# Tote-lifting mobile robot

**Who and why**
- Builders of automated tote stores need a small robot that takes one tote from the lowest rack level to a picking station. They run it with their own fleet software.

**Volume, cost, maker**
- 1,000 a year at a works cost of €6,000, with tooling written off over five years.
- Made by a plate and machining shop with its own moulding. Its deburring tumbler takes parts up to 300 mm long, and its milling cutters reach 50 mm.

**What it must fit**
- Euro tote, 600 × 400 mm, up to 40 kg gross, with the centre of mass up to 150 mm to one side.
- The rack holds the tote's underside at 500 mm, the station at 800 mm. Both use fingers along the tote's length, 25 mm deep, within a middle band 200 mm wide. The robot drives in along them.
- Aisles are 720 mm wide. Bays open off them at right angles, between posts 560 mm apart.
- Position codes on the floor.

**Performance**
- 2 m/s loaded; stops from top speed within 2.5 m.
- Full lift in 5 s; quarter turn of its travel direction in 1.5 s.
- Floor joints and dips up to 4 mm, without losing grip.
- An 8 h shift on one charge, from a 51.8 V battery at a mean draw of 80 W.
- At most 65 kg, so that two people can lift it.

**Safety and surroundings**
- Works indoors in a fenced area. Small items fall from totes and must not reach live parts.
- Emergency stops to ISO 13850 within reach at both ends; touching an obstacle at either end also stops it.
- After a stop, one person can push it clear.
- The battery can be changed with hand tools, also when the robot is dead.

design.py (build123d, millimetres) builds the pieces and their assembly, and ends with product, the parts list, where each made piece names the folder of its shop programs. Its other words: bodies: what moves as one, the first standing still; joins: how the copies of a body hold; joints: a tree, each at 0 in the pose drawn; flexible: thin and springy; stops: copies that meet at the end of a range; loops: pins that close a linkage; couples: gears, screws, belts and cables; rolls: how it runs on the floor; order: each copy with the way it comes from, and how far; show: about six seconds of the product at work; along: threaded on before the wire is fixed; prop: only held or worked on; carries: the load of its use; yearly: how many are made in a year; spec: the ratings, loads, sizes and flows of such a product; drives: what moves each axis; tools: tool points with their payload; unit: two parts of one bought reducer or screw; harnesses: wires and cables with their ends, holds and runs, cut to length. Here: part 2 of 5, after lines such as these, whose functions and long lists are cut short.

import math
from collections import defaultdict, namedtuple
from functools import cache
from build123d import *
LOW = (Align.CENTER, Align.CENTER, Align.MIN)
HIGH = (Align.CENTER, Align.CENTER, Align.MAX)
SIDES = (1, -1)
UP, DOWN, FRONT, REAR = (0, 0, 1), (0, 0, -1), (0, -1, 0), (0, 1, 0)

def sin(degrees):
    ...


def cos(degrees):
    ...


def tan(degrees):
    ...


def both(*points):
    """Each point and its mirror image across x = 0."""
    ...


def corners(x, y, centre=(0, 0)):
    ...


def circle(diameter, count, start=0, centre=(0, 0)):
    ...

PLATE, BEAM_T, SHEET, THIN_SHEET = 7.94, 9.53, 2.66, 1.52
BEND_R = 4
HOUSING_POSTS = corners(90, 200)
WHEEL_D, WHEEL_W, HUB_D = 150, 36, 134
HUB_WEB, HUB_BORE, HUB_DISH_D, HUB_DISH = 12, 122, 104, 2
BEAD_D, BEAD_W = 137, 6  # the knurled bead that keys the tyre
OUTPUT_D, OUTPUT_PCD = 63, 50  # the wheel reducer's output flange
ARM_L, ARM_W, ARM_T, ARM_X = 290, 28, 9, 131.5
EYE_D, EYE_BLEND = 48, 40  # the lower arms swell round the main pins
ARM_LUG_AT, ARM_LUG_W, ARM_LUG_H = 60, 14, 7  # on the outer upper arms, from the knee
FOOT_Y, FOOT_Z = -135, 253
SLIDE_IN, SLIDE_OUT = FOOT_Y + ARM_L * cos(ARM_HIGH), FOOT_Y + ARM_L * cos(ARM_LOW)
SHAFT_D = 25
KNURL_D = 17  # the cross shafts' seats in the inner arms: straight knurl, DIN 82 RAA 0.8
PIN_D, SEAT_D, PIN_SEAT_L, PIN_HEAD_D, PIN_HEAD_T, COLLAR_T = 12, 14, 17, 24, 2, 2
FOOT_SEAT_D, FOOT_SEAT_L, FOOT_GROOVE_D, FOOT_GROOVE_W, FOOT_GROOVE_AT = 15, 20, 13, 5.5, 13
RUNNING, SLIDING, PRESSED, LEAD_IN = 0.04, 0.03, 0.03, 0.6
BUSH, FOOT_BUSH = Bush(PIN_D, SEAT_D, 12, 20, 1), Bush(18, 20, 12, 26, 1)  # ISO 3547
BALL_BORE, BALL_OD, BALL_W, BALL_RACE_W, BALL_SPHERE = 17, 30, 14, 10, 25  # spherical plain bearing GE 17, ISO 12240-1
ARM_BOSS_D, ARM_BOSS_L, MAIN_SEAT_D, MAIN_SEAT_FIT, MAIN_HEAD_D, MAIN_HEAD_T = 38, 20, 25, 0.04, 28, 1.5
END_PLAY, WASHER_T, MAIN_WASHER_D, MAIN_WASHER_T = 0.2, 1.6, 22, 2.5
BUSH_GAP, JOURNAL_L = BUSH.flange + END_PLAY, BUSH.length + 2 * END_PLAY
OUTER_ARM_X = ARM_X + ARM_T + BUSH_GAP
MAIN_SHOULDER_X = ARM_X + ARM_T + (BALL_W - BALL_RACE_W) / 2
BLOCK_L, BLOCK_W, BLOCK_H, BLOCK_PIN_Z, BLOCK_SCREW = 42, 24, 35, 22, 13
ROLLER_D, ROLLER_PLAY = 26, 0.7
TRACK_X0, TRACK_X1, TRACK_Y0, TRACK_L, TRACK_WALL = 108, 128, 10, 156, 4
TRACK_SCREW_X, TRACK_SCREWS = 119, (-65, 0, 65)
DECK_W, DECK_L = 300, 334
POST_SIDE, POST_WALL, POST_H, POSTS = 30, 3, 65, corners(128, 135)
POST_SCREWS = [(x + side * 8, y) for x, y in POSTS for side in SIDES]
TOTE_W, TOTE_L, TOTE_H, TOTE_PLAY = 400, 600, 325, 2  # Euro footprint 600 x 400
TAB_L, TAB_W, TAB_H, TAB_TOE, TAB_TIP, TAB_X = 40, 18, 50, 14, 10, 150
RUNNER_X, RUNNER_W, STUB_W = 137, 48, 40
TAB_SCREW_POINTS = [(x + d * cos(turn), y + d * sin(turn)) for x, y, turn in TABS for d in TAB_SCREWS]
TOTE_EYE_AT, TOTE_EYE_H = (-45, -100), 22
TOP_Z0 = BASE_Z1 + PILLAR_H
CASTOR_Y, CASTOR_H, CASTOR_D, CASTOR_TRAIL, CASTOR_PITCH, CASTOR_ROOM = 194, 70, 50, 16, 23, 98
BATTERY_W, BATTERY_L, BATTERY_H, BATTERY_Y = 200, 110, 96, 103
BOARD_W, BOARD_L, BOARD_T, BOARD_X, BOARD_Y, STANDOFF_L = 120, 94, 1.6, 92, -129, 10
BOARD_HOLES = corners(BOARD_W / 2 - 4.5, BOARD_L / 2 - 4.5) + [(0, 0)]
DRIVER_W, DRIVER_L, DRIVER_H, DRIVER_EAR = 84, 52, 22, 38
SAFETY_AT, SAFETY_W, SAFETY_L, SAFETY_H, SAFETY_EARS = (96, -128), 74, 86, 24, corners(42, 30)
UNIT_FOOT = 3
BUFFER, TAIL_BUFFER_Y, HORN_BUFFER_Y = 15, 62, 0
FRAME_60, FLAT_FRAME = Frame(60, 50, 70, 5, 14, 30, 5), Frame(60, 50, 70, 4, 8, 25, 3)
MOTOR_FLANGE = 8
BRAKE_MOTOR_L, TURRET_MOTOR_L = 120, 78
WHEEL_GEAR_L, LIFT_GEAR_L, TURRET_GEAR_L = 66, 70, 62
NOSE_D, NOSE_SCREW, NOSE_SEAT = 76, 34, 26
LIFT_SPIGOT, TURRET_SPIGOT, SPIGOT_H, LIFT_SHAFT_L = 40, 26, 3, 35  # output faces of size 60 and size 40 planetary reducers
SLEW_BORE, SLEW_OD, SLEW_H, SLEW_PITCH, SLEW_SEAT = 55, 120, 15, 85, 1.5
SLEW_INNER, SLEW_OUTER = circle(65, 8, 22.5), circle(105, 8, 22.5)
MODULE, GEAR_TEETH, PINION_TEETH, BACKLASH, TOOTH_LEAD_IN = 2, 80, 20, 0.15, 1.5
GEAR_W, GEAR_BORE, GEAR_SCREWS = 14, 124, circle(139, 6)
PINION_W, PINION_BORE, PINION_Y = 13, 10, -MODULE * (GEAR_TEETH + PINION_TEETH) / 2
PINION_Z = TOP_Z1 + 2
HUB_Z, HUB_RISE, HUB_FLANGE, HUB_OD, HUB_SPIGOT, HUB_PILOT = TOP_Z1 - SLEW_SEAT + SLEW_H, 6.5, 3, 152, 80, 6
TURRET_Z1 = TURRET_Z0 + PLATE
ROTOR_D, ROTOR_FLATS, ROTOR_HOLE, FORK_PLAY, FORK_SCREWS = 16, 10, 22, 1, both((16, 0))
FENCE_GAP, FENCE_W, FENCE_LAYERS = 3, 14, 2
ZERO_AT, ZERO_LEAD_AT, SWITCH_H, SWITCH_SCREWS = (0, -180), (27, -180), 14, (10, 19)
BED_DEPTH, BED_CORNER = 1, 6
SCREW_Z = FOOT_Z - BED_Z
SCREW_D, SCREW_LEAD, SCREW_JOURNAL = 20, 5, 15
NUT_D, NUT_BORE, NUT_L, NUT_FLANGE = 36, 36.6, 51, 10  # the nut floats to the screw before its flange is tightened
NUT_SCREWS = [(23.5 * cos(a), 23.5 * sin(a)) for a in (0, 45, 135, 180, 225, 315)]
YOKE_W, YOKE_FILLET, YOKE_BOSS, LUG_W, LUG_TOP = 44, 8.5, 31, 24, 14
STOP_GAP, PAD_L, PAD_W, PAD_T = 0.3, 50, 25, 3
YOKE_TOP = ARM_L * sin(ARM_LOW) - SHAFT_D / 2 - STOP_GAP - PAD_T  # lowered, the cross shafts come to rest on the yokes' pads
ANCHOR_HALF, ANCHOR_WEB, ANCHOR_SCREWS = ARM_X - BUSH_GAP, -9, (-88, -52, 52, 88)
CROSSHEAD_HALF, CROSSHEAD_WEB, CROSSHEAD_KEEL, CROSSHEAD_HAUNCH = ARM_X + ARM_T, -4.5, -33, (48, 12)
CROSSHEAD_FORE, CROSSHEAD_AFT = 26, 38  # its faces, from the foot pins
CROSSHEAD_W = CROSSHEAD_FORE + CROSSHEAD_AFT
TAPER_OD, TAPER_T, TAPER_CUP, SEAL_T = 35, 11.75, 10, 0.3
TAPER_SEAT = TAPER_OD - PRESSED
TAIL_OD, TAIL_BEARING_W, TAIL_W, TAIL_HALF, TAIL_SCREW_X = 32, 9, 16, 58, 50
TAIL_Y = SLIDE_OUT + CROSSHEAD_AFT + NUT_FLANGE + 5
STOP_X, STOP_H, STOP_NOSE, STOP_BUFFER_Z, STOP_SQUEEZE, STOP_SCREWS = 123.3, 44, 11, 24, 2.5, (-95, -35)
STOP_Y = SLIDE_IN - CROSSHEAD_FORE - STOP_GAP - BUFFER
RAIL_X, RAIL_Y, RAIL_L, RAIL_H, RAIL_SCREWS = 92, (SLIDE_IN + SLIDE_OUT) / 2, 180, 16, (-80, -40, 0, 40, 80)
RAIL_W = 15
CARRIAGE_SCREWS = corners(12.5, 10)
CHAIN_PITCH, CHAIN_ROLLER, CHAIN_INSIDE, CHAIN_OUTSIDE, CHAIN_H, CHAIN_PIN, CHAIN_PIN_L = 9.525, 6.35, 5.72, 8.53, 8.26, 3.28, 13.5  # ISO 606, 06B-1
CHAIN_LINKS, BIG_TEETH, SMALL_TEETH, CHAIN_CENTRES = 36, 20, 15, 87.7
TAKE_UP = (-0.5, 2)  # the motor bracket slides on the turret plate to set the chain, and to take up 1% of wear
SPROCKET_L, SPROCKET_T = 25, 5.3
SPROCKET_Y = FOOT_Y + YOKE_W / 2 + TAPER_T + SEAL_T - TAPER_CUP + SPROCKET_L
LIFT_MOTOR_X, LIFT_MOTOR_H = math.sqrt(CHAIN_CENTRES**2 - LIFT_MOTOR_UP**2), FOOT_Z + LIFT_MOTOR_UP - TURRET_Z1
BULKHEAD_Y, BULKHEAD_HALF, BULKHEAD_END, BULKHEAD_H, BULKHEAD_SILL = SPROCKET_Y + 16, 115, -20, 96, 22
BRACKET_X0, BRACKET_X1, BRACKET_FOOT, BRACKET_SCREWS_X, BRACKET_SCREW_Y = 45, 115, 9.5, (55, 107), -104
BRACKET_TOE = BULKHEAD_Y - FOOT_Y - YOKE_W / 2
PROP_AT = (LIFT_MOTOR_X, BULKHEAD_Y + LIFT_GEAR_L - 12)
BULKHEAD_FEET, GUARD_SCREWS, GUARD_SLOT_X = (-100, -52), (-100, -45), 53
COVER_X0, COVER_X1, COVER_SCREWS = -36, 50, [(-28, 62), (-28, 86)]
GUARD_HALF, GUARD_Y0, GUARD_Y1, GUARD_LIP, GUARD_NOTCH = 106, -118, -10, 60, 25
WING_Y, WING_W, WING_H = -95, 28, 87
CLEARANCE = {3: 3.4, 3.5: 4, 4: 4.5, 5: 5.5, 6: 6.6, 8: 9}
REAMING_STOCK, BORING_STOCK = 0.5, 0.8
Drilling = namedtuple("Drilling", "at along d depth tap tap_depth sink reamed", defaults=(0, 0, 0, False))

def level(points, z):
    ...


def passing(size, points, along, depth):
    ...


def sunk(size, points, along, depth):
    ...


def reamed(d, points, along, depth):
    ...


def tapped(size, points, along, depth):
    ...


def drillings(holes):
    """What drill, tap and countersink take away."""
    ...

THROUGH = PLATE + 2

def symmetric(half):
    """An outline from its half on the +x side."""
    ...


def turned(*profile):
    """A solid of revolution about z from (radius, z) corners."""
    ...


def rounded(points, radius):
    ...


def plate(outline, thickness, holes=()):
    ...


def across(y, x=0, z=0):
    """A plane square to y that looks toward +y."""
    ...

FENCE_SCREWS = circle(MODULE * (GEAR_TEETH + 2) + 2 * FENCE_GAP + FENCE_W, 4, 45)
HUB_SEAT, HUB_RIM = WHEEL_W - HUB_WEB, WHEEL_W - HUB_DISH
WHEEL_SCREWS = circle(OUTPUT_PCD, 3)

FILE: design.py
WHEEL_HOLES = sunk(6, level(WHEEL_SCREWS, WHEEL_W), DOWN, HUB_WEB + 2)
WHEEL_FACE = [(HUB_DISH_D / 2 - HUB_DISH, WHEEL_W), (HUB_DISH_D / 2, HUB_RIM), (HUB_D / 2, HUB_RIM)]
WHEEL_INSIDE = [(HUB_BORE / 2 + 1, 0), (HUB_BORE / 2, 1), (HUB_BORE / 2, HUB_SEAT - 3), (OUTPUT_D / 2 + 0.5, HUB_SEAT - 3), (OUTPUT_D / 2, HUB_SEAT - 2.5), (OUTPUT_D / 2, HUB_SEAT)]
WHEEL_SEAT = [(d / 2, (HUB_RIM + side * BEAD_W) / 2) for d, side in ((HUB_D, 1), (BEAD_D, 1), (BEAD_D, -1), (HUB_D, -1))] + [(HUB_D / 2, 0)]
WHEEL_CENTRE_D = 22


def make_wheel_hub():
    with BuildPart() as hub:
        add(turned((WHEEL_CENTRE_D / 2, WHEEL_W), *WHEEL_FACE, *WHEEL_SEAT, *WHEEL_INSIDE, (WHEEL_CENTRE_D / 2, HUB_SEAT)))
        add(drillings(WHEEL_HOLES), mode=Mode.SUBTRACT)
    return hub.part


def make_tyre():
    edge = WHEEL_D / 2 - 0.4
    with BuildPart() as tyre:
        with BuildSketch(Plane.XZ) as section:
            Polygon((edge, 0), (WHEEL_D / 2, HUB_RIM / 2), (edge, HUB_RIM), (HUB_D / 2, HUB_RIM), *WHEEL_SEAT, align=None)
            fillet(section.vertices().group_by(Axis.X)[2], 2.5)
        revolve(axis=Axis.Z)
    return tyre.part


# ---------------------------------------------------------------- turret


def tip_radius(teeth):
    return MODULE * (teeth + 2) / 2


def spur(teeth):
    """An involute outline of 20 degrees with a tooth on +x."""
    pitch = MODULE * teeth / 2
    base, root, tip = pitch * cos(20), pitch - 1.25 * MODULE, tip_radius(teeth)

    def half_tooth(r):
        roll = math.acos(min(base / r, 1))
        return math.degrees((math.pi * MODULE / 2 - BACKLASH) / (2 * pitch) + tan(20) - math.radians(20) - math.tan(roll) + roll)

    radii = [root + (tip - root) * k / 5 for k in range(6)]
    edges = []
    for k in range(teeth):
        rising, falling, following = ([(r * cos(a + way * half_tooth(r)), r * sin(a + way * half_tooth(r))) for r in radii] for a, way in ((360 * k / teeth, -1), (360 * k / teeth, 1), (360 * (k + 1) / teeth, -1)))
        edges += [Edge.make_spline(rising), Edge.make_line(rising[-1], falling[-1]), Edge.make_spline(falling[::-1]), Edge.make_line(falling[0], following[0])]
    return Face(Wire(edges))


def gear_rim(teeth, width):
    """The blank's rim from the top down; its chamfers lead the teeth into mesh as the turret is lowered."""
    r = tip_radius(teeth)
    return [(r - TOOTH_LEAD_IN, width), (r, width - TOOTH_LEAD_IN), (r, TOOTH_LEAD_IN), (r - TOOTH_LEAD_IN, 0)]


def toothed(teeth, width):
    (r, top), *_, (_, bottom) = gear_rim(teeth, width)
    with BuildPart() as wheel:
        extrude(spur(teeth), width, dir=UP)
        add(turned((0, top + 1), (r - 1, top + 1), (r + width / 2, width / 2), (r - 1, bottom - 1), (0, bottom - 1)), mode=Mode.INTERSECT)
    return wheel.part


GEAR_HOLES = tapped(6, level(GEAR_SCREWS, GEAR_W), DOWN, GEAR_W + 2)


def make_ring_gear():
    with BuildPart() as gear:
        add(toothed(GEAR_TEETH, GEAR_W))
        Hole(GEAR_BORE / 2)
        add(drillings(GEAR_HOLES), mode=Mode.SUBTRACT)
    return gear.part


PINION_KEY, PINION_KEY_TOP = 3, 6.4  # keyway after DIN 6885


def make_pinion():
    with BuildPart() as pinion:
        add(toothed(PINION_TEETH, PINION_W))
        Hole(PINION_BORE / 2)
        Box(PINION_KEY_TOP, PINION_KEY, PINION_W, align=(Align.MIN, Align.CENTER, Align.MIN), mode=Mode.SUBTRACT)
    return pinion.part


FENCE_HOLES = sunk(4, level(FENCE_SCREWS, PLATE), DOWN, THROUGH)


def make_gear_fence():
    """One of two layers, which end 4 below the turret plate: they keep fingers out of the gears, and the grease in."""
    with BuildSketch() as outline:
        for margin, mode in ((FENCE_GAP + FENCE_W, Mode.ADD), (FENCE_GAP, Mode.SUBTRACT)):
            for y, teeth in ((0, GEAR_TEETH), (PINION_Y, PINION_TEETH)):
                with Locations((0, y)):
                    Circle(tip_radius(teeth) + margin, mode=mode)
    return plate(outline.sketch, PLATE, FENCE_HOLES)


# From the pilot in the bearing's bore, over the inner ring's seat and the gear's pilot, to the rim
TURRET_HUB_UNDER = [(SLEW_BORE / 2 - 0.6, -HUB_PILOT), ((SLEW_BORE - RUNNING) / 2, 0.6 - HUB_PILOT), ((SLEW_BORE - RUNNING) / 2, 0), (39, 0), (39, 1), (GEAR_BORE / 2 - 0.05, 1), (GEAR_BORE / 2 - 0.05, HUB_RISE - HUB_FLANGE), (HUB_OD / 2, HUB_RISE - HUB_FLANGE), (HUB_OD / 2, HUB_RISE)]
TURRET_HUB_TOP, TURRET_HUB_WELL, TURRET_HUB_FLOOR = HUB_RISE + 3, 46, -2
TURRET_HUB_OVER = [(HUB_SPIGOT / 2 - 0.5, TURRET_HUB_TOP), (HUB_SPIGOT / 2, TURRET_HUB_TOP - 0.5), (HUB_SPIGOT / 2, HUB_RISE)]
TURRET_HUB_HOLES = passing(5, level(SLEW_INNER, TURRET_HUB_TOP), DOWN, TURRET_HUB_TOP + 2) + passing(6, level(GEAR_SCREWS, HUB_RISE), DOWN, 5)
TURRET_HUB_HOLES += tapped(3, level(FORK_SCREWS, TURRET_HUB_FLOOR), DOWN, HUB_PILOT)
TURRET_HUB_INSIDE = [(TURRET_HUB_WELL / 2, TURRET_HUB_TOP), (TURRET_HUB_WELL / 2, TURRET_HUB_FLOOR), (ROTOR_HOLE / 2, TURRET_HUB_FLOOR), (ROTOR_HOLE / 2, 1 - HUB_PILOT), (ROTOR_HOLE / 2 + 1, -HUB_PILOT)]


def make_turret_hub():
    with BuildPart() as hub:
        add(turned(*TURRET_HUB_UNDER, *TURRET_HUB_OVER[::-1], *TURRET_HUB_INSIDE))
        add(drillings(TURRET_HUB_HOLES), mode=Mode.SUBTRACT)
    return hub.part


def make_slip_ring_fork():
    """Takes the rotor round by its flats, with play enough that it puts no side load on it."""
    with BuildSketch() as outline:
        Circle(TURRET_HUB_WELL / 2 - 1)
        with Locations((0, TURRET_HUB_WELL / 2 - ROTOR_D / 2 - 2 * FORK_PLAY)):
            RectangleRounded(ROTOR_FLATS + 2 * FORK_PLAY, TURRET_HUB_WELL, 2, mode=Mode.SUBTRACT)
        fillet(outline.vertices().group_by(Axis.Y)[-1], 2)
        with Locations(*FORK_SCREWS):
            Circle(CLEARANCE[3] / 2, mode=Mode.SUBTRACT)
    return plate(outline.sketch, SHEET)


LIFT_DRIVER_AT = (-70, -43)
LIMIT_SWITCHES = [(-66, SLIDE_IN - CROSSHEAD_FORE + 3), (-66, SLIDE_OUT + CROSSHEAD_AFT - 3)]  # each marks the last 3 mm of travel, which the driver creeps by its encoder
LIMIT_SCREWS = [(x, y + d) for x, y in LIMIT_SWITCHES for d in SWITCH_SCREWS]
RAIL_POINTS = both(*[(RAIL_X, RAIL_Y + d) for d in RAIL_SCREWS])
STOP_POINTS = both(*[(STOP_X, y) for y in STOP_SCREWS])
BULKHEAD_POINTS = [(x, BULKHEAD_Y - PLATE / 2) for x in BULKHEAD_FEET]
BRACKET_POINTS = [(x, BRACKET_SCREW_Y) for x in BRACKET_SCREWS_X]
LIFT_DRIVER_SCREWS = [(LIFT_DRIVER_AT[0] + side * DRIVER_EAR, LIFT_DRIVER_AT[1]) for side in SIDES]
TURRET_HOLES = [
    *sunk(6, level(GEAR_SCREWS, PLATE), DOWN, THROUGH),
    *sunk(6, level([PROP_AT], 0), UP, THROUGH),
    *sunk(4, level(BULKHEAD_POINTS, 0), UP, THROUGH),
    *passing(5, level(STOP_POINTS, PLATE), DOWN, THROUGH),
    *tapped(8, level([ZERO_AT], PLATE), DOWN, THROUGH + 1),
    *tapped(6, level([(x, FOOT_Y) for x in ANCHOR_SCREWS] + BRACKET_POINTS + both((TAIL_SCREW_X, TAIL_Y + TAIL_W / 2)), PLATE), DOWN, THROUGH),
    *tapped(5, level(HOUSING_POSTS, PLATE), DOWN, THROUGH),
    *tapped(4, level(LIFT_DRIVER_SCREWS, PLATE), DOWN, THROUGH),
    *tapped(3, level(RAIL_POINTS + LIMIT_SCREWS, PLATE), DOWN, THROUGH),
]


def bed(x0, y0, x1, y1):
    return rounded([(x0, y0), (x1, y0), (x1, y1), (x0, y1)], BED_CORNER)


def turret_beds():
    """Outline and depth of each seat. The rails are pushed against the inner edges of theirs, and the anchor yoke against the rear edge of its."""
    inner, ends, reach = RAIL_X - RAIL_W / 2, RAIL_L / 2 + BED_CORNER, ANCHOR_HALF + 2 * BED_CORNER
    return {
        "left rail": (bed(inner, RAIL_Y - ends, inner + RAIL_W + 3, RAIL_Y + ends), BED_DEPTH),
        "right rail": (bed(-inner - RAIL_W - 3, RAIL_Y - ends, -inner, RAIL_Y + ends), BED_DEPTH),
        "tail block": (bed(-TAIL_HALF - 3, TAIL_Y - 2, TAIL_HALF + 3, TAIL_Y + TAIL_W + 2 * BED_CORNER), BED_DEPTH),
        "anchor yoke": (bed(-reach, FOOT_Y - YOKE_W / 2 - 1, reach, FOOT_Y + YOKE_W / 2), BED_DEPTH),
        "chain": (bed(-25, SPROCKET_Y - 13, 35, SPROCKET_Y + 7), 3),
    }


def turret_outline():
    with BuildSketch() as outline:
        add(rounded(symmetric([(102, -208), (134, -165), (134, 165), (102, 208), (TAIL_HALF, TAIL_Y + TAIL_W + 3)]), 10))
        Circle(HUB_SPIGOT / 2 + 0.3, mode=Mode.SUBTRACT)
    return outline.sketch


def make_turret_plate():
    with BuildPart() as turret:
        add(plate(turret_outline(), PLATE, TURRET_HOLES))
        for outline, depth in turret_beds().values():
            extrude(Plane.XY.offset(PLATE) * outline, depth, dir=DOWN, mode=Mode.SUBTRACT)
    return turret.part


# ---------------------------------------------------------------- lift drive
# Yokes are drawn about the ball screw's axis z, with y up; z = 0 is their face toward the tail.


def yoke_outline(half):
    """A profile from its +x half; hollow corners take the cutter's radius."""
    points = symmetric(half)
    with BuildSketch() as outline:
        Polygon(*points, align=None)
        for a, b, c in zip(points[-1:] + points, points, points[1:] + points):
            hollow = (b[0] - a[0]) * (c[1] - b[1]) < (b[1] - a[1]) * (c[0] - b[0])
            fillet(outline.vertices().sort_by_distance(b)[0], YOKE_FILLET if hollow else 3)
    return outline.sketch


def yoke_lug(half, web):
    return [(half, LUG_TOP), (half - LUG_W, LUG_TOP), (half - LUG_W, web)]


def bore(diameter, depth):
    return turned((0, 0), (diameter / 2 + LEAD_IN, 0), (diameter / 2, LEAD_IN), (diameter / 2, depth), (0, depth))


def pin_seats(half, z, way):
    """The foot pins' seats, through the lugs at z, and the threads of the set screws that go that way into their grooves."""
    seats = [h for side in SIDES for h in reamed(FOOT_SEAT_D, [(side * half, 0, z)], (-side, 0, 0), LUG_W + 2)]
    return seats + tapped(5, both((half - FOOT_GROOVE_AT, 0, z - way[2] * YOKE_W / 2)), way, YOKE_W / 2 - 4)


ANCHOR_OUTLINE = [(ANCHOR_HALF, -SCREW_Z), *yoke_lug(ANCHOR_HALF, ANCHOR_WEB), (YOKE_BOSS, ANCHOR_WEB), (YOKE_BOSS, YOKE_TOP)]
ANCHOR_HOLES = pin_seats(ANCHOR_HALF, YOKE_W / 2, DOWN) + passing(6, [(x, ANCHOR_WEB, YOKE_W / 2) for x in ANCHOR_SCREWS], FRONT, 30)
ANCHOR_BORE = 29


def make_anchor_yoke():
    """Carries the fixed feet and the thrust bearings, so that the screw's pull never bends the turret plate."""
    with BuildPart() as yoke:
        add(plate(yoke_outline(ANCHOR_OUTLINE), YOKE_W, ANCHOR_HOLES))
        Hole(ANCHOR_BORE / 2)
        with Locations(Plane.XY, Plane((0, 0, YOKE_W), z_dir=DOWN)):
            add(bore(TAPER_SEAT, TAPER_CUP), mode=Mode.SUBTRACT)
    return yoke.part


CROSSHEAD_SOLE = RAIL_H - SCREW_Z
CROSSHEAD_OUTLINE = [(YOKE_BOSS + 6, CROSSHEAD_KEEL), (CROSSHEAD_HAUNCH[0], CROSSHEAD_SOLE), (CROSSHEAD_HALF, CROSSHEAD_SOLE), *yoke_lug(CROSSHEAD_HALF, CROSSHEAD_WEB)]
CROSSHEAD_OUTLINE += [(CROSSHEAD_HAUNCH[0], CROSSHEAD_WEB), CROSSHEAD_HAUNCH, (YOKE_BOSS, YOKE_TOP)]
CARRIAGE_POINTS = both(*[(RAIL_X + x, y) for x, y in CARRIAGE_SCREWS])
NUT_HOLES = tapped(6, level(NUT_SCREWS, 0), UP, 12)
CROSSHEAD_HOLES = passing(6, both((CROSSHEAD_HALF - FOOT_GROOVE_AT, 0, 0)), UP, CROSSHEAD_AFT - YOKE_W / 2) + pin_seats(CROSSHEAD_HALF, CROSSHEAD_AFT, UP)
CROSSHEAD_HOLES += passing(3, [(x, CROSSHEAD_WEB, CROSSHEAD_AFT + y) for x, y in CARRIAGE_POINTS], FRONT, 19)


def make_crosshead():
    """Deep and haunched, so that the nut's 7 kN yaws the carriages' seats by only 1 mrad."""
    with BuildPart() as yoke:
        add(plate(yoke_outline(CROSSHEAD_OUTLINE), CROSSHEAD_W, CROSSHEAD_HOLES + NUT_HOLES))
        add(bore(NUT_BORE, CROSSHEAD_W), mode=Mode.SUBTRACT)
    return yoke.part


TAIL_OUTLINE = [(TAIL_HALF, -SCREW_Z), (TAIL_HALF, CROSSHEAD_WEB), (22, CROSSHEAD_WEB), (22, 22)]
TAIL_HOLES = passing(6, both((TAIL_SCREW_X, CROSSHEAD_WEB, TAIL_W / 2)), FRONT, 35)


def make_tail_block():
    with BuildPart() as block:
        add(plate(yoke_outline(TAIL_OUTLINE), TAIL_W, TAIL_HOLES))
        add(bore(TAIL_OD, TAIL_W), mode=Mode.SUBTRACT)
    return block.part


LIFT_GEAR_SCREWS = circle(52, 4, 45)
BULKHEAD_HOLES = tapped(4, [(x, 0, PLATE / 2) for x in BULKHEAD_FEET], REAR, 10) + tapped(4, [(x, BULKHEAD_H, PLATE / 2) for x in GUARD_SCREWS], FRONT, 10)
BULKHEAD_HOLES += tapped(4, level(COVER_SCREWS, 0), UP, THROUGH)


def make_bulkhead():
    """Carries the guard. Above the sill under the ball screw it ends 65 short of the motor bracket: a chain riveter has room there on both sides of the upper run."""
    toe = BRACKET_X0 - 2
    outline = [(-BULKHEAD_HALF, 0), (toe, 0), (toe, BULKHEAD_SILL), (BULKHEAD_END, BULKHEAD_SILL), (BULKHEAD_END, BULKHEAD_H), (-BULKHEAD_HALF, BULKHEAD_H)]
    return plate(rounded(outline, 3), PLATE, BULKHEAD_HOLES)


def make_chain_cover():
    """Drops over the ball screw once the chain is riveted, and shuts the gap behind it."""
    with BuildSketch() as outline:
        add(rounded([(COVER_X0, 4), (COVER_X1, 4), (COVER_X1, BULKHEAD_H - 1), (COVER_X0, BULKHEAD_H - 1)], 3))
        SlotCenterPoint((0, 0), (0, FOOT_Z - TURRET_Z1), SCREW_D + 6, mode=Mode.SUBTRACT)
        with Locations(*COVER_SCREWS):
            Circle(CLEARANCE[4] / 2, mode=Mode.SUBTRACT)
    return plate(outline.sketch, THIN_SHEET)


def take_up_slot(size, x, y, way):
    """For a screw at x, y that slides with the motor bracket (way 1), or that the bracket slides past (-1)."""
    with BuildSketch() as slot:
        with Locations((x + way * sum(TAKE_UP) / 2, y)):
            SlotCenterToCenter(TAKE_UP[1] - TAKE_UP[0], CLEARANCE[size])
    return slot.sketch


BRACKET_SHAFT_HOLE, BRACKET_SEAT_DEPTH = 24, SPIGOT_H + 0.5
BRACKET_SLOTS = [take_up_slot(6, x, BULKHEAD_Y - y, -1) for x, y in BRACKET_POINTS]
BRACKET_HOLES = passing(5, [(LIFT_MOTOR_X + x, LIFT_MOTOR_H + y, 0) for x, y in LIFT_GEAR_SCREWS], UP, THROUGH) + tapped(4, [(GUARD_SLOT_X, BULKHEAD_H, PLATE / 2)], FRONT, 10)


def make_motor_bracket():
    """Its toe slides along the anchor yoke, which keeps the sprockets in line; both of its screws stand open from above, in front of the chain."""
    with BuildPart() as bracket:
        with BuildSketch(Plane.YZ.offset(BRACKET_X0)):
            Polygon((0, 0), (BULKHEAD_H, 0), (BULKHEAD_H, PLATE), (BRACKET_FOOT, PLATE), (BRACKET_FOOT, BRACKET_TOE), (0, BRACKET_TOE), align=None)
        extrude(amount=BRACKET_X1 - BRACKET_X0)
        with Locations((LIFT_MOTOR_X, LIFT_MOTOR_H)):
            Hole(BRACKET_SHAFT_HOLE / 2)
            add(bore(LIFT_SPIGOT, BRACKET_SEAT_DEPTH), mode=Mode.SUBTRACT)
        for slot in BRACKET_SLOTS:
            extrude(Plane.XZ * slot, BRACKET_FOOT, dir=REAR, mode=Mode.SUBTRACT)
        add(drillings(BRACKET_HOLES), mode=Mode.SUBTRACT)
    return bracket.part


GUARD_HOLES = [(x, BULKHEAD_Y - PLATE / 2) for x in (*GUARD_SCREWS, GUARD_SLOT_X)]
GUARD_SLOT = take_up_slot(4, *GUARD_HOLES[-1], 1)


def flange(root, outside, height):
    """Section of a sheet that runs from root toward -x and is bent down there."""
    with BuildSketch() as section:
        Polygon((root, 0), (root, SHEET), (outside, SHEET), (outside, SHEET - height), (outside + SHEET, SHEET - height), (outside + SHEET, 0), align=None)
        fillet(section.vertices().sort_by_distance((outside + SHEET, 0))[0], BEND_R)
        fillet(section.vertices().sort_by_distance((outside, SHEET))[0], BEND_R + SHEET)
    return section.sketch


def make_drive_guard():
    """Roofs the driver and the reducer; its lip and wings box in the chain."""
    with BuildPart() as guard:
        extrude(Plane.XZ.offset(-WING_Y) * flange(0, -BULKHEAD_HALF - SHEET, WING_H), WING_W / 2, both=True)
        mirror(about=Plane.YZ)
        extrude(Plane.YZ * flange(GUARD_Y1, GUARD_Y0, GUARD_LIP), GUARD_HALF, both=True)
        with BuildSketch(across(GUARD_Y0, z=SHEET - GUARD_LIP)):
            RectangleRounded(2 * YOKE_BOSS + 4, 2 * GUARD_NOTCH, 3)
        extrude(amount=SHEET, mode=Mode.SUBTRACT)
        with Locations(*GUARD_HOLES[:-1]):
            Hole(CLEARANCE[4] / 2)
        extrude(GUARD_SLOT, SHEET, dir=UP, mode=Mode.SUBTRACT)
    return guard.part


STOP_BLOCK_HOLES = tapped(5, [(y, 0, BEAM_T / 2) for y in STOP_SCREWS], REAR, 10) + tapped(4, [(STOP_Y, STOP_BUFFER_Z, BEAM_T / 2)], (-1, 0, 0), 9)


def make_stop_block():
    """Drawn in the product's y and z. In an overrun the buffer gives a sixth, and the crosshead meets the nose;
    the block, which butts on the anchor yoke, then bears half of the screw's 13 kN as a strut, at 76 MPa."""
    heel, nose, chin = FOOT_Y + YOKE_W / 2, STOP_Y + BUFFER - STOP_SQUEEZE, STOP_H - STOP_NOSE
    return plate(rounded([(heel, 0), (STOP_Y, 0), (STOP_Y, chin), (nose, chin), (nose, STOP_H), (heel, STOP_H)], 1), BEAM_T, STOP_BLOCK_HOLES)


# ---------------------------------------------------------------- scissor

ARM_HOLES = reamed(SEAT_D, [(x, 0, 0) for x in (-ARM_L / 2, 0, ARM_L / 2)], UP, ARM_T + 2)
LOWER_ARM_HOLES = reamed(FOOT_BUSH.seat, [ARM_HOLES[0].at], UP, ARM_T + 2) + ARM_HOLES[2:]
KNURL_HOLES = reamed(KNURL_D, both((ARM_L / 2, 0, 0)), UP, ARM_T + 2)
INNER_LOWER_HOLES, INNER_UPPER_HOLES = [LOWER_ARM_HOLES[0], KNURL_HOLES[0]], [KNURL_HOLES[1], *ARM_HOLES[1:]]


def make_scissor_arm():
    """The inner upper one. The cross shaft is toward -x."""
    with BuildSketch() as outline:
        SlotCenterToCenter(ARM_L, ARM_W)
    return plate(outline.sketch, ARM_T, INNER_UPPER_HOLES)


def outer_upper_arm_outline():
    with BuildSketch() as outline:
        SlotCenterToCenter(ARM_L, ARM_W)
        with Locations((ARM_LUG_AT - ARM_L / 2, ARM_W / 2)):
            RectangleRounded(ARM_LUG_W, 2 * ARM_LUG_H, 3)
        fillet([v for v in outline.vertices() if abs(v.X) < ARM_L / 2 - 1 and v.Y < ARM_W / 2 + 1], 3)
    return outline.sketch


def make_outer_upper_arm():
    """The knee is toward -x."""
    return plate(outer_upper_arm_outline(), ARM_T, ARM_HOLES)


def lower_arm_outline(seat):
    with BuildSketch() as outline:
        SlotCenterToCenter(ARM_L, ARM_W)
        Circle(EYE_D / 2)
        fillet(outline.vertices().filter_by_position(Axis.X, -EYE_D / 2, EYE_D / 2), EYE_BLEND)
        Circle((seat - BORING_STOCK) / 2, mode=Mode.SUBTRACT)
    return outline.sketch


def make_lower_arm():
    """The inner one, with the main bearing's seat. The foot is toward -x."""
    with BuildPart() as arm:
        add(plate(lower_arm_outline(BALL_OD), ARM_T, INNER_LOWER_HOLES))
        add(bore(BALL_OD - PRESSED, ARM_T), mode=Mode.SUBTRACT)
    return arm.part


def make_outer_lower_arm():
    with BuildPart() as arm:
        add(plate(lower_arm_outline(MAIN_SEAT_D), ARM_T, LOWER_ARM_HOLES))
        Hole(MAIN_SEAT_D / 2)
    return arm.part


def make_arm_boss():
    """TIG-welded to the outer arm's eye with a 3 mm fillet all round, and then bored with it."""
    with BuildPart() as boss:
        Cylinder(ARM_BOSS_D / 2, ARM_BOSS_L, align=LOW)
        chamfer(boss.edges().sort_by(Axis.Z)[-1], 1)
        with Locations(Plane((0, 0, ARM_BOSS_L), z_dir=DOWN)):
            add(bore(MAIN_SEAT_D, ARM_BOSS_L), mode=Mode.SUBTRACT)
    return boss.part


def pin_radii(bush):
    """Of the journal that runs in this bush, and of the pressed seat behind it."""
    return (bush.bore - RUNNING) / 2, (bush.seat + PRESSED) / 2


def journal_end(bush):
    """From a pin's tip to the start of its seat; z = 0 is the journal's root."""
    (journal_r, seat_r), tip = pin_radii(bush), bush.length + 2 * END_PLAY
    return [(journal_r - 0.5, tip), (journal_r, tip - 0.5), (journal_r, 0), (seat_r - 0.3, 0), (seat_r, -0.8)]


def headed(bush, head_d):
    r, end = head_d / 2, -ARM_T - PIN_HEAD_T
    return [*journal_end(bush), (pin_radii(bush)[1], -ARM_T), (r, -ARM_T), (r, end + 1), (r - 1, end)]


JOURNAL_R, SEAT_R = pin_radii(BUSH)
CENTRE_PIN = headed(BUSH, PIN_HEAD_D)
# Each main pin bears 5.1 kN, pulsing at every rated lift. Its spherical bearing takes no couple: 20 MPa, with no edge load.
# The couple goes into the seat, 27 long in arm and boss: 42 MPa at its edge, or 85 if a load 150 off centre doubles the force, against 95 MPa or more of fit.
MAIN_JOURNAL_R, MAIN_SEAT_R = (BALL_BORE - 0.01) / 2, (MAIN_SEAT_D + MAIN_SEAT_FIT) / 2
MAIN_TIP, MAIN_SEAT_L = BALL_W - END_PLAY, OUTER_ARM_X + ARM_T + ARM_BOSS_L - MAIN_SHOULDER_X
MAIN_PIN = [
    (MAIN_JOURNAL_R - 0.5, MAIN_TIP), (MAIN_JOURNAL_R, MAIN_TIP - 0.5), (MAIN_JOURNAL_R, 0), (MAIN_SEAT_R - 0.3, 0), (MAIN_SEAT_R, -0.8), (MAIN_SEAT_R, -MAIN_SEAT_L),
    (MAIN_HEAD_D / 2, -MAIN_SEAT_L), (MAIN_HEAD_D / 2, 0.5 - MAIN_SEAT_L - MAIN_HEAD_T), (MAIN_HEAD_D / 2 - 0.5, -MAIN_SEAT_L - MAIN_HEAD_T),
]
PIVOT_PIN = [*journal_end(BUSH)[:3], (BUSH.flange_d / 2, 0), (BUSH.flange_d / 2, -COLLAR_T), (SEAT_R, -COLLAR_T), (SEAT_R, 1 - COLLAR_T - PIN_SEAT_L), (SEAT_R - 0.4, -COLLAR_T - PIN_SEAT_L)]
KNURL_R = (KNURL_D + PRESSED) / 2  # as turned; the knurl's crests rise 0.2 above it
SHAFT_END = [*journal_end(BUSH)[:3], (KNURL_R - 0.3, 0), (KNURL_R, -0.8), (KNURL_R, -ARM_T), (SHAFT_D / 2 - 0.5, -ARM_T), (SHAFT_D / 2, -ARM_T - 0.5)]


def journal_hole(tip):
    return tapped(6, [(0, 0, tip)], DOWN, 11)[0]


def pin(profile):
    tip = profile[0][1]
    with BuildPart() as part:
        add(turned((0, tip), *profile, (0, profile[-1][1])))
        add(drillings([journal_hole(tip)]), mode=Mode.SUBTRACT)
    return part.part


def make_pivot_pin():
    """Pressed home against its collar, which sets the pivot's end play."""
    return pin(PIVOT_PIN)


def make_centre_pin():
    return pin(CENTRE_PIN)


def make_main_pin():
    """Its end screw clamps the bearing's inner ring against its shoulder."""
    return pin(MAIN_PIN)


FOOT_JOURNAL_R, FOOT_SEAT_R, FOOT_PIN_TOP = pin_radii(FOOT_BUSH)[0], (FOOT_SEAT_D - SLIDING) / 2, JOURNAL_L + PIN_HEAD_T

FOOT_PIN = [
    (FOOT_SEAT_R - LEAD_IN, -FOOT_SEAT_L), (FOOT_SEAT_R, LEAD_IN - FOOT_SEAT_L), (FOOT_SEAT_R, 0), (FOOT_JOURNAL_R - 0.3, 0), (FOOT_JOURNAL_R, 0.8),
    (FOOT_JOURNAL_R, JOURNAL_L), (PIN_HEAD_D / 2, JOURNAL_L), (PIN_HEAD_D / 2, FOOT_PIN_TOP - 1), (PIN_HEAD_D / 2 - 1, FOOT_PIN_TOP),
]


def make_foot_pin():
    """Slides through an arm's foot into a yoke, up to its shoulder; a set screw in the groove keeps it there."""
    with BuildPart() as part:
        add(turned((0, -FOOT_SEAT_L), *FOOT_PIN, (0, FOOT_PIN_TOP)))
        with Locations((0, 0, -FOOT_GROOVE_AT - FOOT_GROOVE_W / 2)):
            add(ring(FOOT_GROOVE_D, FOOT_BUSH.bore, FOOT_GROOVE_W), mode=Mode.SUBTRACT)
    return part.part


def make_cross_shaft():
    """Keeps the deck level under a load that lies to one side: its hardened knurls bite into the inner arms and pass torque from one to the other."""
    with BuildPart() as shaft:
        with Locations((0, 0, CROSSHEAD_HALF)):
            add(pin([*SHAFT_END, (SHAFT_D / 2, -CROSSHEAD_HALF)]))
        mirror(about=Plane.XY)
    return shaft.part


BLOCK_HOLES = reamed(SEAT_D, [(0, 0, BLOCK_W)], DOWN, BLOCK_W + 2) + tapped(6, both((BLOCK_SCREW, -BLOCK_PIN_Z, BLOCK_W / 2)), REAR, 14)


def block_section():
    top = BLOCK_H - BLOCK_PIN_Z
    return rounded(symmetric([(BLOCK_L / 2, -BLOCK_PIN_Z), (BLOCK_L / 2, 0), (8, top)]), 2)


def make_pivot_block():
    return plate(block_section(), BLOCK_W, BLOCK_HOLES)


ROLLER_W = BUSH.length - BUSH.flange


def make_roller():
    with BuildPart() as roller:
        Cylinder(ROLLER_D / 2, ROLLER_W, align=LOW)
        chamfer(roller.edges().filter_by(GeomType.CIRCLE), 0.5)
        Hole(SEAT_D / 2)
    return roller.part


TRACK_HOLES = tapped(5, [(TRACK_SCREW_X - TRACK_X0, BLOCK_PIN_Z, TRACK_L / 2 + d) for d in TRACK_SCREWS], FRONT, 11)


def track_section():
    """A channel about the roller's axis: the roller carries the thick flange, and the lip keeps the deck from tipping."""
    wide, roof, floor = TRACK_X1 - TRACK_X0, ROLLER_D / 2, -ROLLER_D / 2 - ROLLER_PLAY
    return rounded([(0, floor - TRACK_WALL), (wide, floor - TRACK_WALL), (wide, floor), (TRACK_WALL, floor), (TRACK_WALL, roof), (wide, roof), (wide, BLOCK_PIN_Z), (0, BLOCK_PIN_Z)], 0.4)


def make_roller_track():
    return plate(track_section(), TRACK_L, TRACK_HOLES)


# ---------------------------------------------------------------- deck and tray

DECK_BLOCK_SCREWS = corners(CROSSHEAD_HALF - COLLAR_T - BLOCK_W / 2, BLOCK_SCREW, (0, FOOT_Y))
TRACK_POINTS = both(*[(TRACK_SCREW_X, TRACK_Y0 + TRACK_L / 2 + d) for d in TRACK_SCREWS])
TOTE_EYE_SCREWS = [(TOTE_EYE_AT[0], TOTE_EYE_AT[1] + side * 17) for side in SIDES]
DECK_HOLES = [
    *sunk(6, level(DECK_BLOCK_SCREWS, PLATE), DOWN, THROUGH),
    *sunk(5, level(TRACK_POINTS, PLATE), DOWN, THROUGH),
    *tapped(5, level(POST_SCREWS, PLATE), DOWN, THROUGH),
    *tapped(3, level(TOTE_EYE_SCREWS, PLATE), DOWN, THROUGH),
]


def make_deck():
    with BuildSketch() as outline:
        RectangleRounded(DECK_W, DECK_L, 10)
        with Locations(TOTE_EYE_AT):
            Circle(6, mode=Mode.SUBTRACT)
    return plate(outline.sketch, PLATE, DECK_HOLES)


def make_tray_post():
    with BuildSketch() as tube:
        RectangleRounded(POST_SIDE, POST_SIDE, POST_WALL + 1)
        RectangleRounded(POST_SIDE - 2 * POST_WALL, POST_SIDE - 2 * POST_WALL, 1, mode=Mode.SUBTRACT)
    return plate(tube.sketch, POST_H)


TRAY_HOLES = sunk(5, [(x, y, PLATE) for x, y in POST_SCREWS if x > 0], DOWN, THROUGH) + passing(3.5, level(TAB_SCREW_POINTS, PLATE), DOWN, THROUGH)


def make_tote_tray():
    """One of two runners, with the stub for its side tab. Nothing crosses the 226 mm between them, where the rack's fingers pass."""
    over = TOTE_PLAY + TAB_L + 2
    with BuildSketch() as outline:
        with Locations((RUNNER_X, 0)):
            Rectangle(RUNNER_W, TOTE_L + 2 * over)
            Rectangle(TOTE_W / 2 + over - RUNNER_X, STUB_W, align=(Align.MIN, Align.CENTER))
        fillet(outline.vertices(), 6)
    return plate(outline.sketch, PLATE, TRAY_HOLES)


def board():
    with BuildSketch() as outline:
        Rectangle(BOARD_W, BOARD_L)
        with Locations(*BOARD_HOLES):
            Circle(1.6, mode=Mode.SUBTRACT)
    return plate(outline.sketch, BOARD_T)


def make_power_board():
    return board()


def make_main_board():
    return board()


# ---------------------------------------------------------------- bought drives


def keyed(diameter, key, z0, z1, play=0):
    """A shaft end with its parallel key on +x; with play, the bore that takes it."""
    with BuildPart() as shaft:
        with Locations((0, 0, z0)):
            Cylinder(diameter / 2 + play, z1 - z0, align=LOW)
            Box(diameter / 2 + 0.4 * key + 10 * play, key - 0.02 + 2 * play, z1 - z0, align=(Align.MIN, Align.CENTER, Align.MIN))
    return shaft.part


def servo_leads(frame, length):
    """Where the power lead and the encoder lead leave a servo motor."""
    return [(frame.side / 2 + 9, 0, z - length) for z in (32, 11)]


def rotor(frame, gap=0):
    """Shaft and magnet stack between the motor's two bearings."""
    r, stack, front, back = frame.shaft / 2 + gap, frame.side / 4 + 6 * gap, 6 * gap - 12, 2 - frame.side - 6 * gap
    return turned((0, 8), (r, 8), (r, front), (stack, front), (stack, back), (r, back), (r, back - 12), (0, back - 12))


def servo_case(frame, length):
    """Flange on z = 0; stator housing and encoder cap behind it."""
    with BuildPart() as case:
        with BuildSketch():
            RectangleRounded(frame.side, frame.side, 3)
        extrude(amount=20 - length)
        with BuildSketch():
            RectangleRounded(frame.side - 3, frame.side - 3, 3)
        extrude(amount=-length)
        with Locations(*[(x * 1.15, y * 1.15, -MOTOR_FLANGE) for x, y in circle(frame.pcd, 4, 45)]):
            Cylinder(frame.side * 0.17 + 0.8, length, align=HIGH, mode=Mode.SUBTRACT)
        Cylinder(frame.spigot / 2 - 0.02, 3, align=LOW)
        with Locations(*circle(frame.pcd, 4, 45)):
            Hole(CLEARANCE[frame.screw] / 2)
        add(rotor(frame, 0.05), mode=Mode.SUBTRACT)
        with Locations(*servo_leads(frame, length)):
            Box(13, 18, 14, align=(Align.MAX, Align.CENTER, Align.CENTER))
    return case.part


def servo_shaft(frame):
    with BuildPart() as shaft:
        add(rotor(frame))
        add(keyed(frame.shaft, frame.key, 8, frame.reach))
    return shaft.part


def make_brake_motor():
    return servo_case(FRAME_60, BRAKE_MOTOR_L)


def make_turret_motor():
    return servo_case(FLAT_FRAME, TURRET_MOTOR_L)


def reducer_input(frame):
    """The sun gear's hub, keyed to the motor's shaft. Reducers are drawn from the motor's flange, z = 0."""
    with BuildPart() as hub:
        with Locations((0, 0, 4)):
            Cylinder(frame.shaft, frame.reach - 1, align=LOW)
        add(keyed(frame.shaft, frame.key, 0, frame.reach + 0.5, 0.01), mode=Mode.SUBTRACT)
    return hub.part


def carrier(frame, shaft_d, shoulder, gap=0):
    """The planet carrier with its shaft."""
    root, r = frame.reach + 3.5 - 6 * gap, frame.shaft + 6 + 6 * gap
    return turned((0, root), (r, root), (r, root + 12 + 12 * gap), (shaft_d / 2 + gap, root + 12 + 12 * gap), (shaft_d / 2 + gap, shoulder), (0, shoulder))


def reducer_case(frame, housing, room, holes=()):
    with BuildPart() as case:
        with BuildSketch():
            RectangleRounded(frame.side, frame.side, 5)
        extrude(amount=18)
        add(housing)
        add(turned((0, 0), (frame.spigot / 2, 0), (frame.spigot / 2, 3.5), (frame.shaft + 0.05, 3.5), (frame.shaft + 0.05, frame.reach + 4), (0, frame.reach + 4)), mode=Mode.SUBTRACT)
        add([room, *drillings([*motor_threads(frame), *holes])], mode=Mode.SUBTRACT)
    return case.part


def spigot(diameter, z):
    r = (diameter - SLIDING) / 2
    return (r, z), (r, z + SPIGOT_H - 0.5), (r - 0.5, z + SPIGOT_H), (0, z + SPIGOT_H)


def motor_threads(frame):
    return tapped(frame.screw, level(circle(frame.pcd, 4, 45), 0), UP, 10)


def make_wheel_reducer():
    with BuildPart() as housing:
        with BuildSketch(Plane.XY.offset(NOSE_SEAT)):
            RectangleRounded(2 * NOSE_SCREW + 14, 2 * NOSE_SCREW + 14, 7)
        extrude(amount=-8)
        add(turned((0, NOSE_SEAT), (NOSE_D / 2, NOSE_SEAT), (NOSE_D / 2, WHEEL_GEAR_L - 7), (NOSE_D / 2 - 1, WHEEL_GEAR_L - 6), (0, WHEEL_GEAR_L - 6)))
    return reducer_case(FRAME_60, housing.part, Pos(0, 0, FRAME_60.reach + 3.2) * turned((0, 0), (OUTPUT_D / 2 + 0.05, 0), (OUTPUT_D / 2 + 0.05, WHEEL_GEAR_L), (0, WHEEL_GEAR_L)), passing(5, level(corners(NOSE_SCREW, NOSE_SCREW), NOSE_SEAT), DOWN, 8))


OUTPUT_THREADS = tapped(6, level(WHEEL_SCREWS, WHEEL_GEAR_L), DOWN, 10)


def make_wheel_reducer_output():
    r, boss, root = (OUTPUT_D - RUNNING) / 2, WHEEL_CENTRE_D / 2 - 0.3, FRAME_60.reach + 3.5
    with BuildPart() as output:
        add(turned((0, root), (r, root), (r, WHEEL_GEAR_L - 0.6), (r - 0.6, WHEEL_GEAR_L), (boss, WHEEL_GEAR_L), (boss, WHEEL_GEAR_L + HUB_WEB), (0, WHEEL_GEAR_L + HUB_WEB)))
        add(drillings(OUTPUT_THREADS), mode=Mode.SUBTRACT)
    return output.part


LIFT_GEAR_THREADS = tapped(5, level(LIFT_GEAR_SCREWS, LIFT_GEAR_L), DOWN, 10)


def make_lift_reducer():
    return reducer_case(FRAME_60, turned((0, 18), (29.5, 18), (29.5, LIFT_GEAR_L), *spigot(LIFT_SPIGOT, LIFT_GEAR_L)), carrier(FRAME_60, 17, 100, 0.05), LIFT_GEAR_THREADS)


def make_lift_reducer_output():
    shoulder = LIFT_GEAR_L + BULKHEAD_Y - SPROCKET_Y  # the shaft's shoulder and the spacer sleeve on it are drawn as one
    with BuildPart() as output:
        add(carrier(FRAME_60, 17, shoulder))
        add(keyed(14, 5, shoulder, LIFT_GEAR_L + LIFT_SHAFT_L))
    return output.part


TURRET_GEAR_THREADS = tapped(4, level(circle(50, 4, 45), TURRET_GEAR_L), DOWN, 10)
PINION_SEAT = TURRET_GEAR_L + PINION_Z - TOP_Z0
PINION_THREAD = tapped(4, [(0, 0, PINION_SEAT + PINION_W - 0.5)], DOWN, 10)


def make_turret_reducer():
    with BuildPart() as housing:
        add(turned((0, 18), (19.5, 18), (19.5, TURRET_GEAR_L), *spigot(TURRET_SPIGOT, TURRET_GEAR_L)))
        with BuildSketch(Plane.XY.offset(TURRET_GEAR_L)):
            RectangleRounded(44, 44, 4)
        extrude(amount=-10)
    return reducer_case(FLAT_FRAME, housing.part, carrier(FLAT_FRAME, 14, 100, 0.05), TURRET_GEAR_THREADS)


def make_turret_reducer_output():
    with BuildPart() as output:
        add(carrier(FLAT_FRAME, 14, PINION_SEAT))
        add(keyed(PINION_BORE - 0.02, PINION_KEY, PINION_SEAT, PINION_SEAT + PINION_W - 0.5))
        add(drillings(PINION_THREAD), mode=Mode.SUBTRACT)
    return output.part


def make_slewing_outer_ring():
    p, mid = SLEW_PITCH / 2 + 0.25, SLEW_H / 2
    with BuildPart() as ring:
        add(turned((p, 0), (SLEW_OD / 2, 0), (SLEW_OD / 2, SLEW_H), (p, SLEW_H), (p, mid + 4.2), (p + 4.2, mid), (p, mid - 4.2)))
        with Locations(*level(SLEW_OUTER, SLEW_H)):
            CounterBoreHole(2.75, 4.75, 5.4)
    return ring.part


SLEW_THREADS = tapped(5, level(SLEW_INNER, SLEW_H), DOWN, SLEW_H)


def make_slewing_inner_ring():
    p, mid, bore = SLEW_PITCH / 2, SLEW_H / 2, SLEW_BORE / 2
    with BuildPart() as ring:  # the row of crossed rollers is drawn as a ridge
        add(turned((bore, 0), (p - 0.25, 0), (p - 0.25, mid - 4.2), (p, mid - 4.2), (p + 4.2, mid), (p, mid + 4.2), (p - 0.25, mid + 4.2), (p - 0.25, SLEW_H), (bore + 0.75, SLEW_H), (bore, SLEW_H - 0.75)))
        add(drillings(SLEW_THREADS), mode=Mode.SUBTRACT)
    return ring.part


# The ball screw is drawn from the shoulder behind its sprocket, z = 0; the driven end points to +z.
SCREW_THREAD_L = TAIL_Y + 3 - SPROCKET_Y
LOCK_NUT_Z, LOCK_NUT_H = SPROCKET_L + YOKE_W + 2 * (TAPER_T + SEAL_T - TAPER_CUP), 8


def make_ball_screw():
    r, j, tail = SCREW_D / 2, SCREW_JOURNAL / 2, -SCREW_THREAD_L
    groove, tip = tail - TAIL_BEARING_W, LOCK_NUT_Z + LOCK_NUT_H + 2
    with BuildPart() as screw:
        add(turned((0, tip), (j - 0.5, tip), (j, tip - 0.5), (j, 0), (r, 0), (r, tail), (j, tail), (j, groove), (7.15, groove), (7.15, groove - 1.1), (j, groove - 1.1), (j, groove - 3.5), (j - 0.5, groove - 4), (0, groove - 4)))
        add(keyed(SCREW_JOURNAL, 5, 3, SPROCKET_L - 3))
    return screw.part


def make_ball_nut():
    with BuildPart() as nut:
        with BuildSketch():
            Circle(29)
            Rectangle(58, 44, mode=Mode.INTERSECT)
            with Locations(*NUT_SCREWS):
                Circle(3.3, mode=Mode.SUBTRACT)
        extrude(amount=-NUT_FLANGE)
        Cylinder((NUT_D - RUNNING) / 2, NUT_L - NUT_FLANGE, align=LOW)
        chamfer(nut.edges().sort_by(Axis.Z)[-1], 0.8)
        Hole(SCREW_D / 2)
    return nut.part


def ring(bore, outside, width):
    return turned((bore / 2, 0), (outside / 2, 0), (outside / 2, width), (bore / 2, width))


def make_lock_nut():
    with BuildPart() as nut:
        with BuildSketch():
            RegularPolygon(11, 6, major_radius=False)
            Circle(SCREW_JOURNAL / 2, mode=Mode.SUBTRACT)
        extrude(amount=LOCK_NUT_H)
    return nut.part


def make_circlip():
    with BuildPart() as clip:
        add(ring(14.3, 19, 1))
        Box(10, 2, 4, align=(Align.MIN, Align.CENTER, Align.CENTER), mode=Mode.SUBTRACT)
    return clip.part


def make_thrust_bearing_cup():
    return turned((13.55, 0), (TAPER_OD / 2 - 0.6, 0), (TAPER_OD / 2, 0.6), (TAPER_OD / 2, TAPER_CUP), (15.85, TAPER_CUP))


def make_thrust_bearing_cone():
    j = SCREW_JOURNAL / 2
    return turned((j, 0.75), (10, 0.75), (13.96, 2), (15.57, 9), (11.5, 10), (11.5, TAPER_T), (j, TAPER_T))


def make_bearing_seal():
    """Clamped with the cone; its lip runs on the cup's face."""
    j, lip, top = SCREW_JOURNAL / 2, TAPER_OD / 2 - 0.5, TAPER_T + SEAL_T
    return turned((j, TAPER_T), (lip - SEAL_T, TAPER_T), (lip - SEAL_T, TAPER_CUP + 0.05), (lip, TAPER_CUP + 0.05), (lip, top), (j, top))


def make_main_bearing_inner():
    with BuildPart() as ball:
        Sphere(BALL_SPHERE / 2)
        Box(BALL_OD, BALL_OD, BALL_W, mode=Mode.INTERSECT)
        Hole(BALL_BORE / 2)
    return ball.part


def make_main_bearing_outer():
    with BuildPart() as race:
        Cylinder(BALL_OD / 2, BALL_RACE_W)
        chamfer(race.edges().filter_by(GeomType.CIRCLE), 0.5)
        Sphere((BALL_SPHERE + RUNNING) / 2, mode=Mode.SUBTRACT)
    return race.part


def rail_section(play=0):
    w, n = RAIL_W / 2 + play, 6.3 + play
    with BuildSketch(Plane.XZ) as section:
        Polygon(*symmetric([(w, 0), (w, 4.5), (n, 5.8), (n, 6.8), (w, 8), (w, 10 + play)]), align=None)
    return section.sketch


def make_rail():
    with BuildPart() as rail:
        extrude(rail_section(), RAIL_L / 2, both=True)
        with Locations(*[(0, d, 10) for d in RAIL_SCREWS]):
            CounterBoreHole(1.75, 3, 4.5)
    return rail.part


CARRIAGE_THREADS = tapped(3, level(CARRIAGE_SCREWS, RAIL_H), DOWN, 4)


def make_carriage():
    with BuildPart() as carriage:
        with Locations((0, 0, 4)):
            Box(32, 26.7, RAIL_H - 4, align=LOW)
            Box(31, 42.1, RAIL_H - 4.6, align=LOW)
        extrude(rail_section(0.05), 30, both=True, mode=Mode.SUBTRACT)
        add(drillings(CARRIAGE_THREADS), mode=Mode.SUBTRACT)
    return carriage.part


def pitch_radius(teeth):
    return CHAIN_PITCH / 2 / sin(180 / teeth)


BIG_R, SMALL_R = pitch_radius(BIG_TEETH), pitch_radius(SMALL_TEETH)
SET_SCREW_L, SET_SCREW_Z = 8, 14
SET_SCREW_THREAD = [Drilling((0, 17, SET_SCREW_Z), FRONT, 4.2, 11.5, 5, 11)]


def sprocket(teeth, bore, hub, holes=()):
    """Teeth on z = 0, with a gap on +x."""
    pitch, seat = pitch_radius(teeth), 0.51 * CHAIN_ROLLER
    tips = pitch + 2
    with BuildSketch() as gap:
        Circle(seat)
        Polygon(*symmetric([(seat * cos(30), -seat / 2), (seat / cos(30) + 3 * tan(30), 3)]), rotation=-90, align=None)  # straight flanks
    with BuildPart() as wheel:
        add(turned((0, 0), (tips - 5, 0), (tips, 1.2), (tips, SPROCKET_T - 1.2), (tips - 5, SPROCKET_T), (hub / 2, SPROCKET_T), (hub / 2, SPROCKET_L), (0, SPROCKET_L)))
        with BuildSketch():
            with PolarLocations(pitch, teeth):
                add(gap.sketch)
        extrude(amount=SPROCKET_T, mode=Mode.SUBTRACT)
        add([keyed(bore, 5, 0, SPROCKET_L, 0.01), *drillings(holes)], mode=Mode.SUBTRACT)
    return wheel.part


def make_screw_sprocket():
    return sprocket(BIG_TEETH, SCREW_JOURNAL, 46)


def make_motor_sprocket():
    return sprocket(SMALL_TEETH, 14, 34, SET_SCREW_THREAD)


# The upper run leaves the sprockets at CHAIN_CROWN degrees from the line of centres. Wraps and runs are in links.
CHAIN_CROWN = math.degrees(math.acos((BIG_R - SMALL_R) / CHAIN_CENTRES))
SMALL_WRAP, BIG_WRAP = SMALL_TEETH * CHAIN_CROWN / 180, BIG_TEETH * (1 - CHAIN_CROWN / 180)
CHAIN_RUN = (CHAIN_LINKS - SMALL_WRAP - BIG_WRAP) / 2


def chain_pin(k):
    """Pin k, counted clockwise from the top of the large sprocket."""
    big, small = Vector(BIG_R, 0).rotate(Axis.Z, CHAIN_CROWN), Vector(SMALL_R, 0).rotate(Axis.Z, CHAIN_CROWN)
    centre, back = Vector(CHAIN_CENTRES, 0), CHAIN_LINKS - BIG_WRAP - k
    if k < CHAIN_RUN:
        return big + (centre + small - big) * (k / CHAIN_RUN)
    if back >= CHAIN_RUN:
        return centre + small.rotate(Axis.Z, (CHAIN_RUN - k) * 360 / SMALL_TEETH)
    if back >= 0:
        return Vector(chain_pin(back).X, -chain_pin(back).Y)
    return big.rotate(Axis.Z, (CHAIN_LINKS - k) * 360 / BIG_TEETH)


def make_chain():  # its links, the riveting link too, are drawn as one solid
    pins = [chain_pin(k) for k in range(CHAIN_LINKS)]
    links = [Location((a + b) / 2, math.degrees(math.atan2(b.Y - a.Y, b.X - a.X))) for a, b in zip(pins, pins[1:] + pins)]
    with BuildPart() as chain:
        for places, inside, thickness, height in ((links[::2], CHAIN_INSIDE, (CHAIN_OUTSIDE - CHAIN_INSIDE) / 2, CHAIN_H), (links[1::2], CHAIN_OUTSIDE, 1.05, 8)):
            with BuildSketch(Plane.XY.offset(inside / 2), Plane.XY.offset(-inside / 2 - thickness)):
                with Locations(*places):
                    SlotCenterToCenter(CHAIN_PITCH, height)
            extrude(amount=thickness)
        with Locations(*pins):
            Cylinder(CHAIN_ROLLER / 2, CHAIN_INSIDE)
            Cylinder(CHAIN_PIN / 2, CHAIN_PIN_L)
    return chain.part


CASTOR_THREADS = tapped(6, level(corners(CASTOR_PITCH, CASTOR_PITCH), 0), DOWN, 8)


def make_castor_plate():
    with BuildPart() as mount:
        with BuildSketch():
            RectangleRounded(60, 60, 6)
        extrude(amount=-8)
        Cylinder(22, 12, align=HIGH)
        Cylinder(6, 17, align=HIGH)
        add(drillings(CASTOR_THREADS), mode=Mode.SUBTRACT)
    return mount.part


def make_castor_fork():
    axle = CASTOR_D / 2 - CASTOR_H
    with BuildPart() as fork:
        add(turned((0, -17.2), (6.05, -17.2), (6.05, -12.05), (22, -12.05), (22, -18), (0, -18)))
        extrude(Plane.YZ * rounded([(-16, -17.5), (CASTOR_TRAIL - 9, axle - 9), (CASTOR_TRAIL + 10, axle - 9), (20, -17.5)], 0.4), 5, both=True)
        with Locations((0, CASTOR_TRAIL, axle)):
            Cylinder(4, 46, rotation=(0, 90, 0))
    return fork.part


def make_castor_wheel():
    with BuildPart() as wheel:
        Cylinder(CASTOR_D / 2, 18)
        fillet(wheel.edges().filter_by(GeomType.CIRCLE), 3)
        Hole(4.05)
    return wheel.part


def make_buffer():
    return turned((0, -7), (2, -7), (2, 0), (BUFFER / 2, 0), (BUFFER / 2, BUFFER), (0, BUFFER))


def make_rest_pad():
    return plate(rounded(symmetric([(PAD_L / 2, -PAD_W / 2), (PAD_L / 2, PAD_W / 2)]), 2), PAD_T)


# ---------------------------------------------------------------- bought electrics

# Mouth width, mouth height and depth of the sockets on bought units
SOCKETS = {
    "XT60": (16, 8.7, 8), "XT30": (10.7, 5.7, 6), "MR30": (12.2, 6, 6), "JST VH 2": (8.4, 9, 7), "pluggable 3.81 12": (47, 11.5, 6), "pluggable 3.81 2": (8.9, 11.5, 6),
    **{f"JST PH {pins}": (2 * pins + 2.3, 5, 4.5) for pins in range(2, 7)},
}
DRIVER_PORTS = {
    "supply": ("XT30", -22, -16), "motor": ("MR30", 22, -16), "encoder": ("JST PH 5", 22, 0), "bus": ("JST PH 6", 0, -16), "chopper": ("JST VH 2", -10, 1),
    "brake": ("JST PH 2", 24, 16), "in 1": ("JST PH 3", 9, 16), "in 2": ("JST PH 3", -7, 16), "in 3": ("JST PH 3", -23, 16),
}
SAFETY_PORTS = {
    name: (f"pluggable 3.81 {pins}", Plane((x, end * SAFETY_L / 2, 10), x_dir=(1, 0, 0), z_dir=(0, end, 0)))
    for name, pins, x, end in (("board", 12, -8, 1), ("rear", 2, 26, 1), ("front", 2, 10, -1))
}
BATTERY_PORTS = {kind: Plane((side * BATTERY_W / 2, 20, 60), x_dir=REAR, z_dir=(side, 0, 0)) for kind, side in (("XT60", -1), ("JST PH 4", 1))}


def make_servo_driver():
    with BuildPart() as driver:
        Box(DRIVER_W, DRIVER_L, 3, align=LOW)
        Box(DRIVER_W - 18, DRIVER_L, DRIVER_H, align=LOW)
        fillet(driver.edges().group_by(Axis.Z)[-1], 1.5)
        with Locations(*both((DRIVER_EAR, 0))):
            Hole(2.25)
        for kind, x, y in DRIVER_PORTS.values():
            with Locations((x, y, DRIVER_H)):
                Box(*SOCKETS[kind], align=HIGH, mode=Mode.SUBTRACT)
    return driver.part


def footed_case(width, length, height, foot_width, ears):
    with BuildPart() as case:
        Box(width, length, height, align=LOW)
        fillet(case.edges().group_by(Axis.Z)[-1], 2)
        Box(foot_width, length, UNIT_FOOT, align=LOW)
        with Locations(*ears):
            Hole(CLEARANCE[4] / 2)
    return case.part
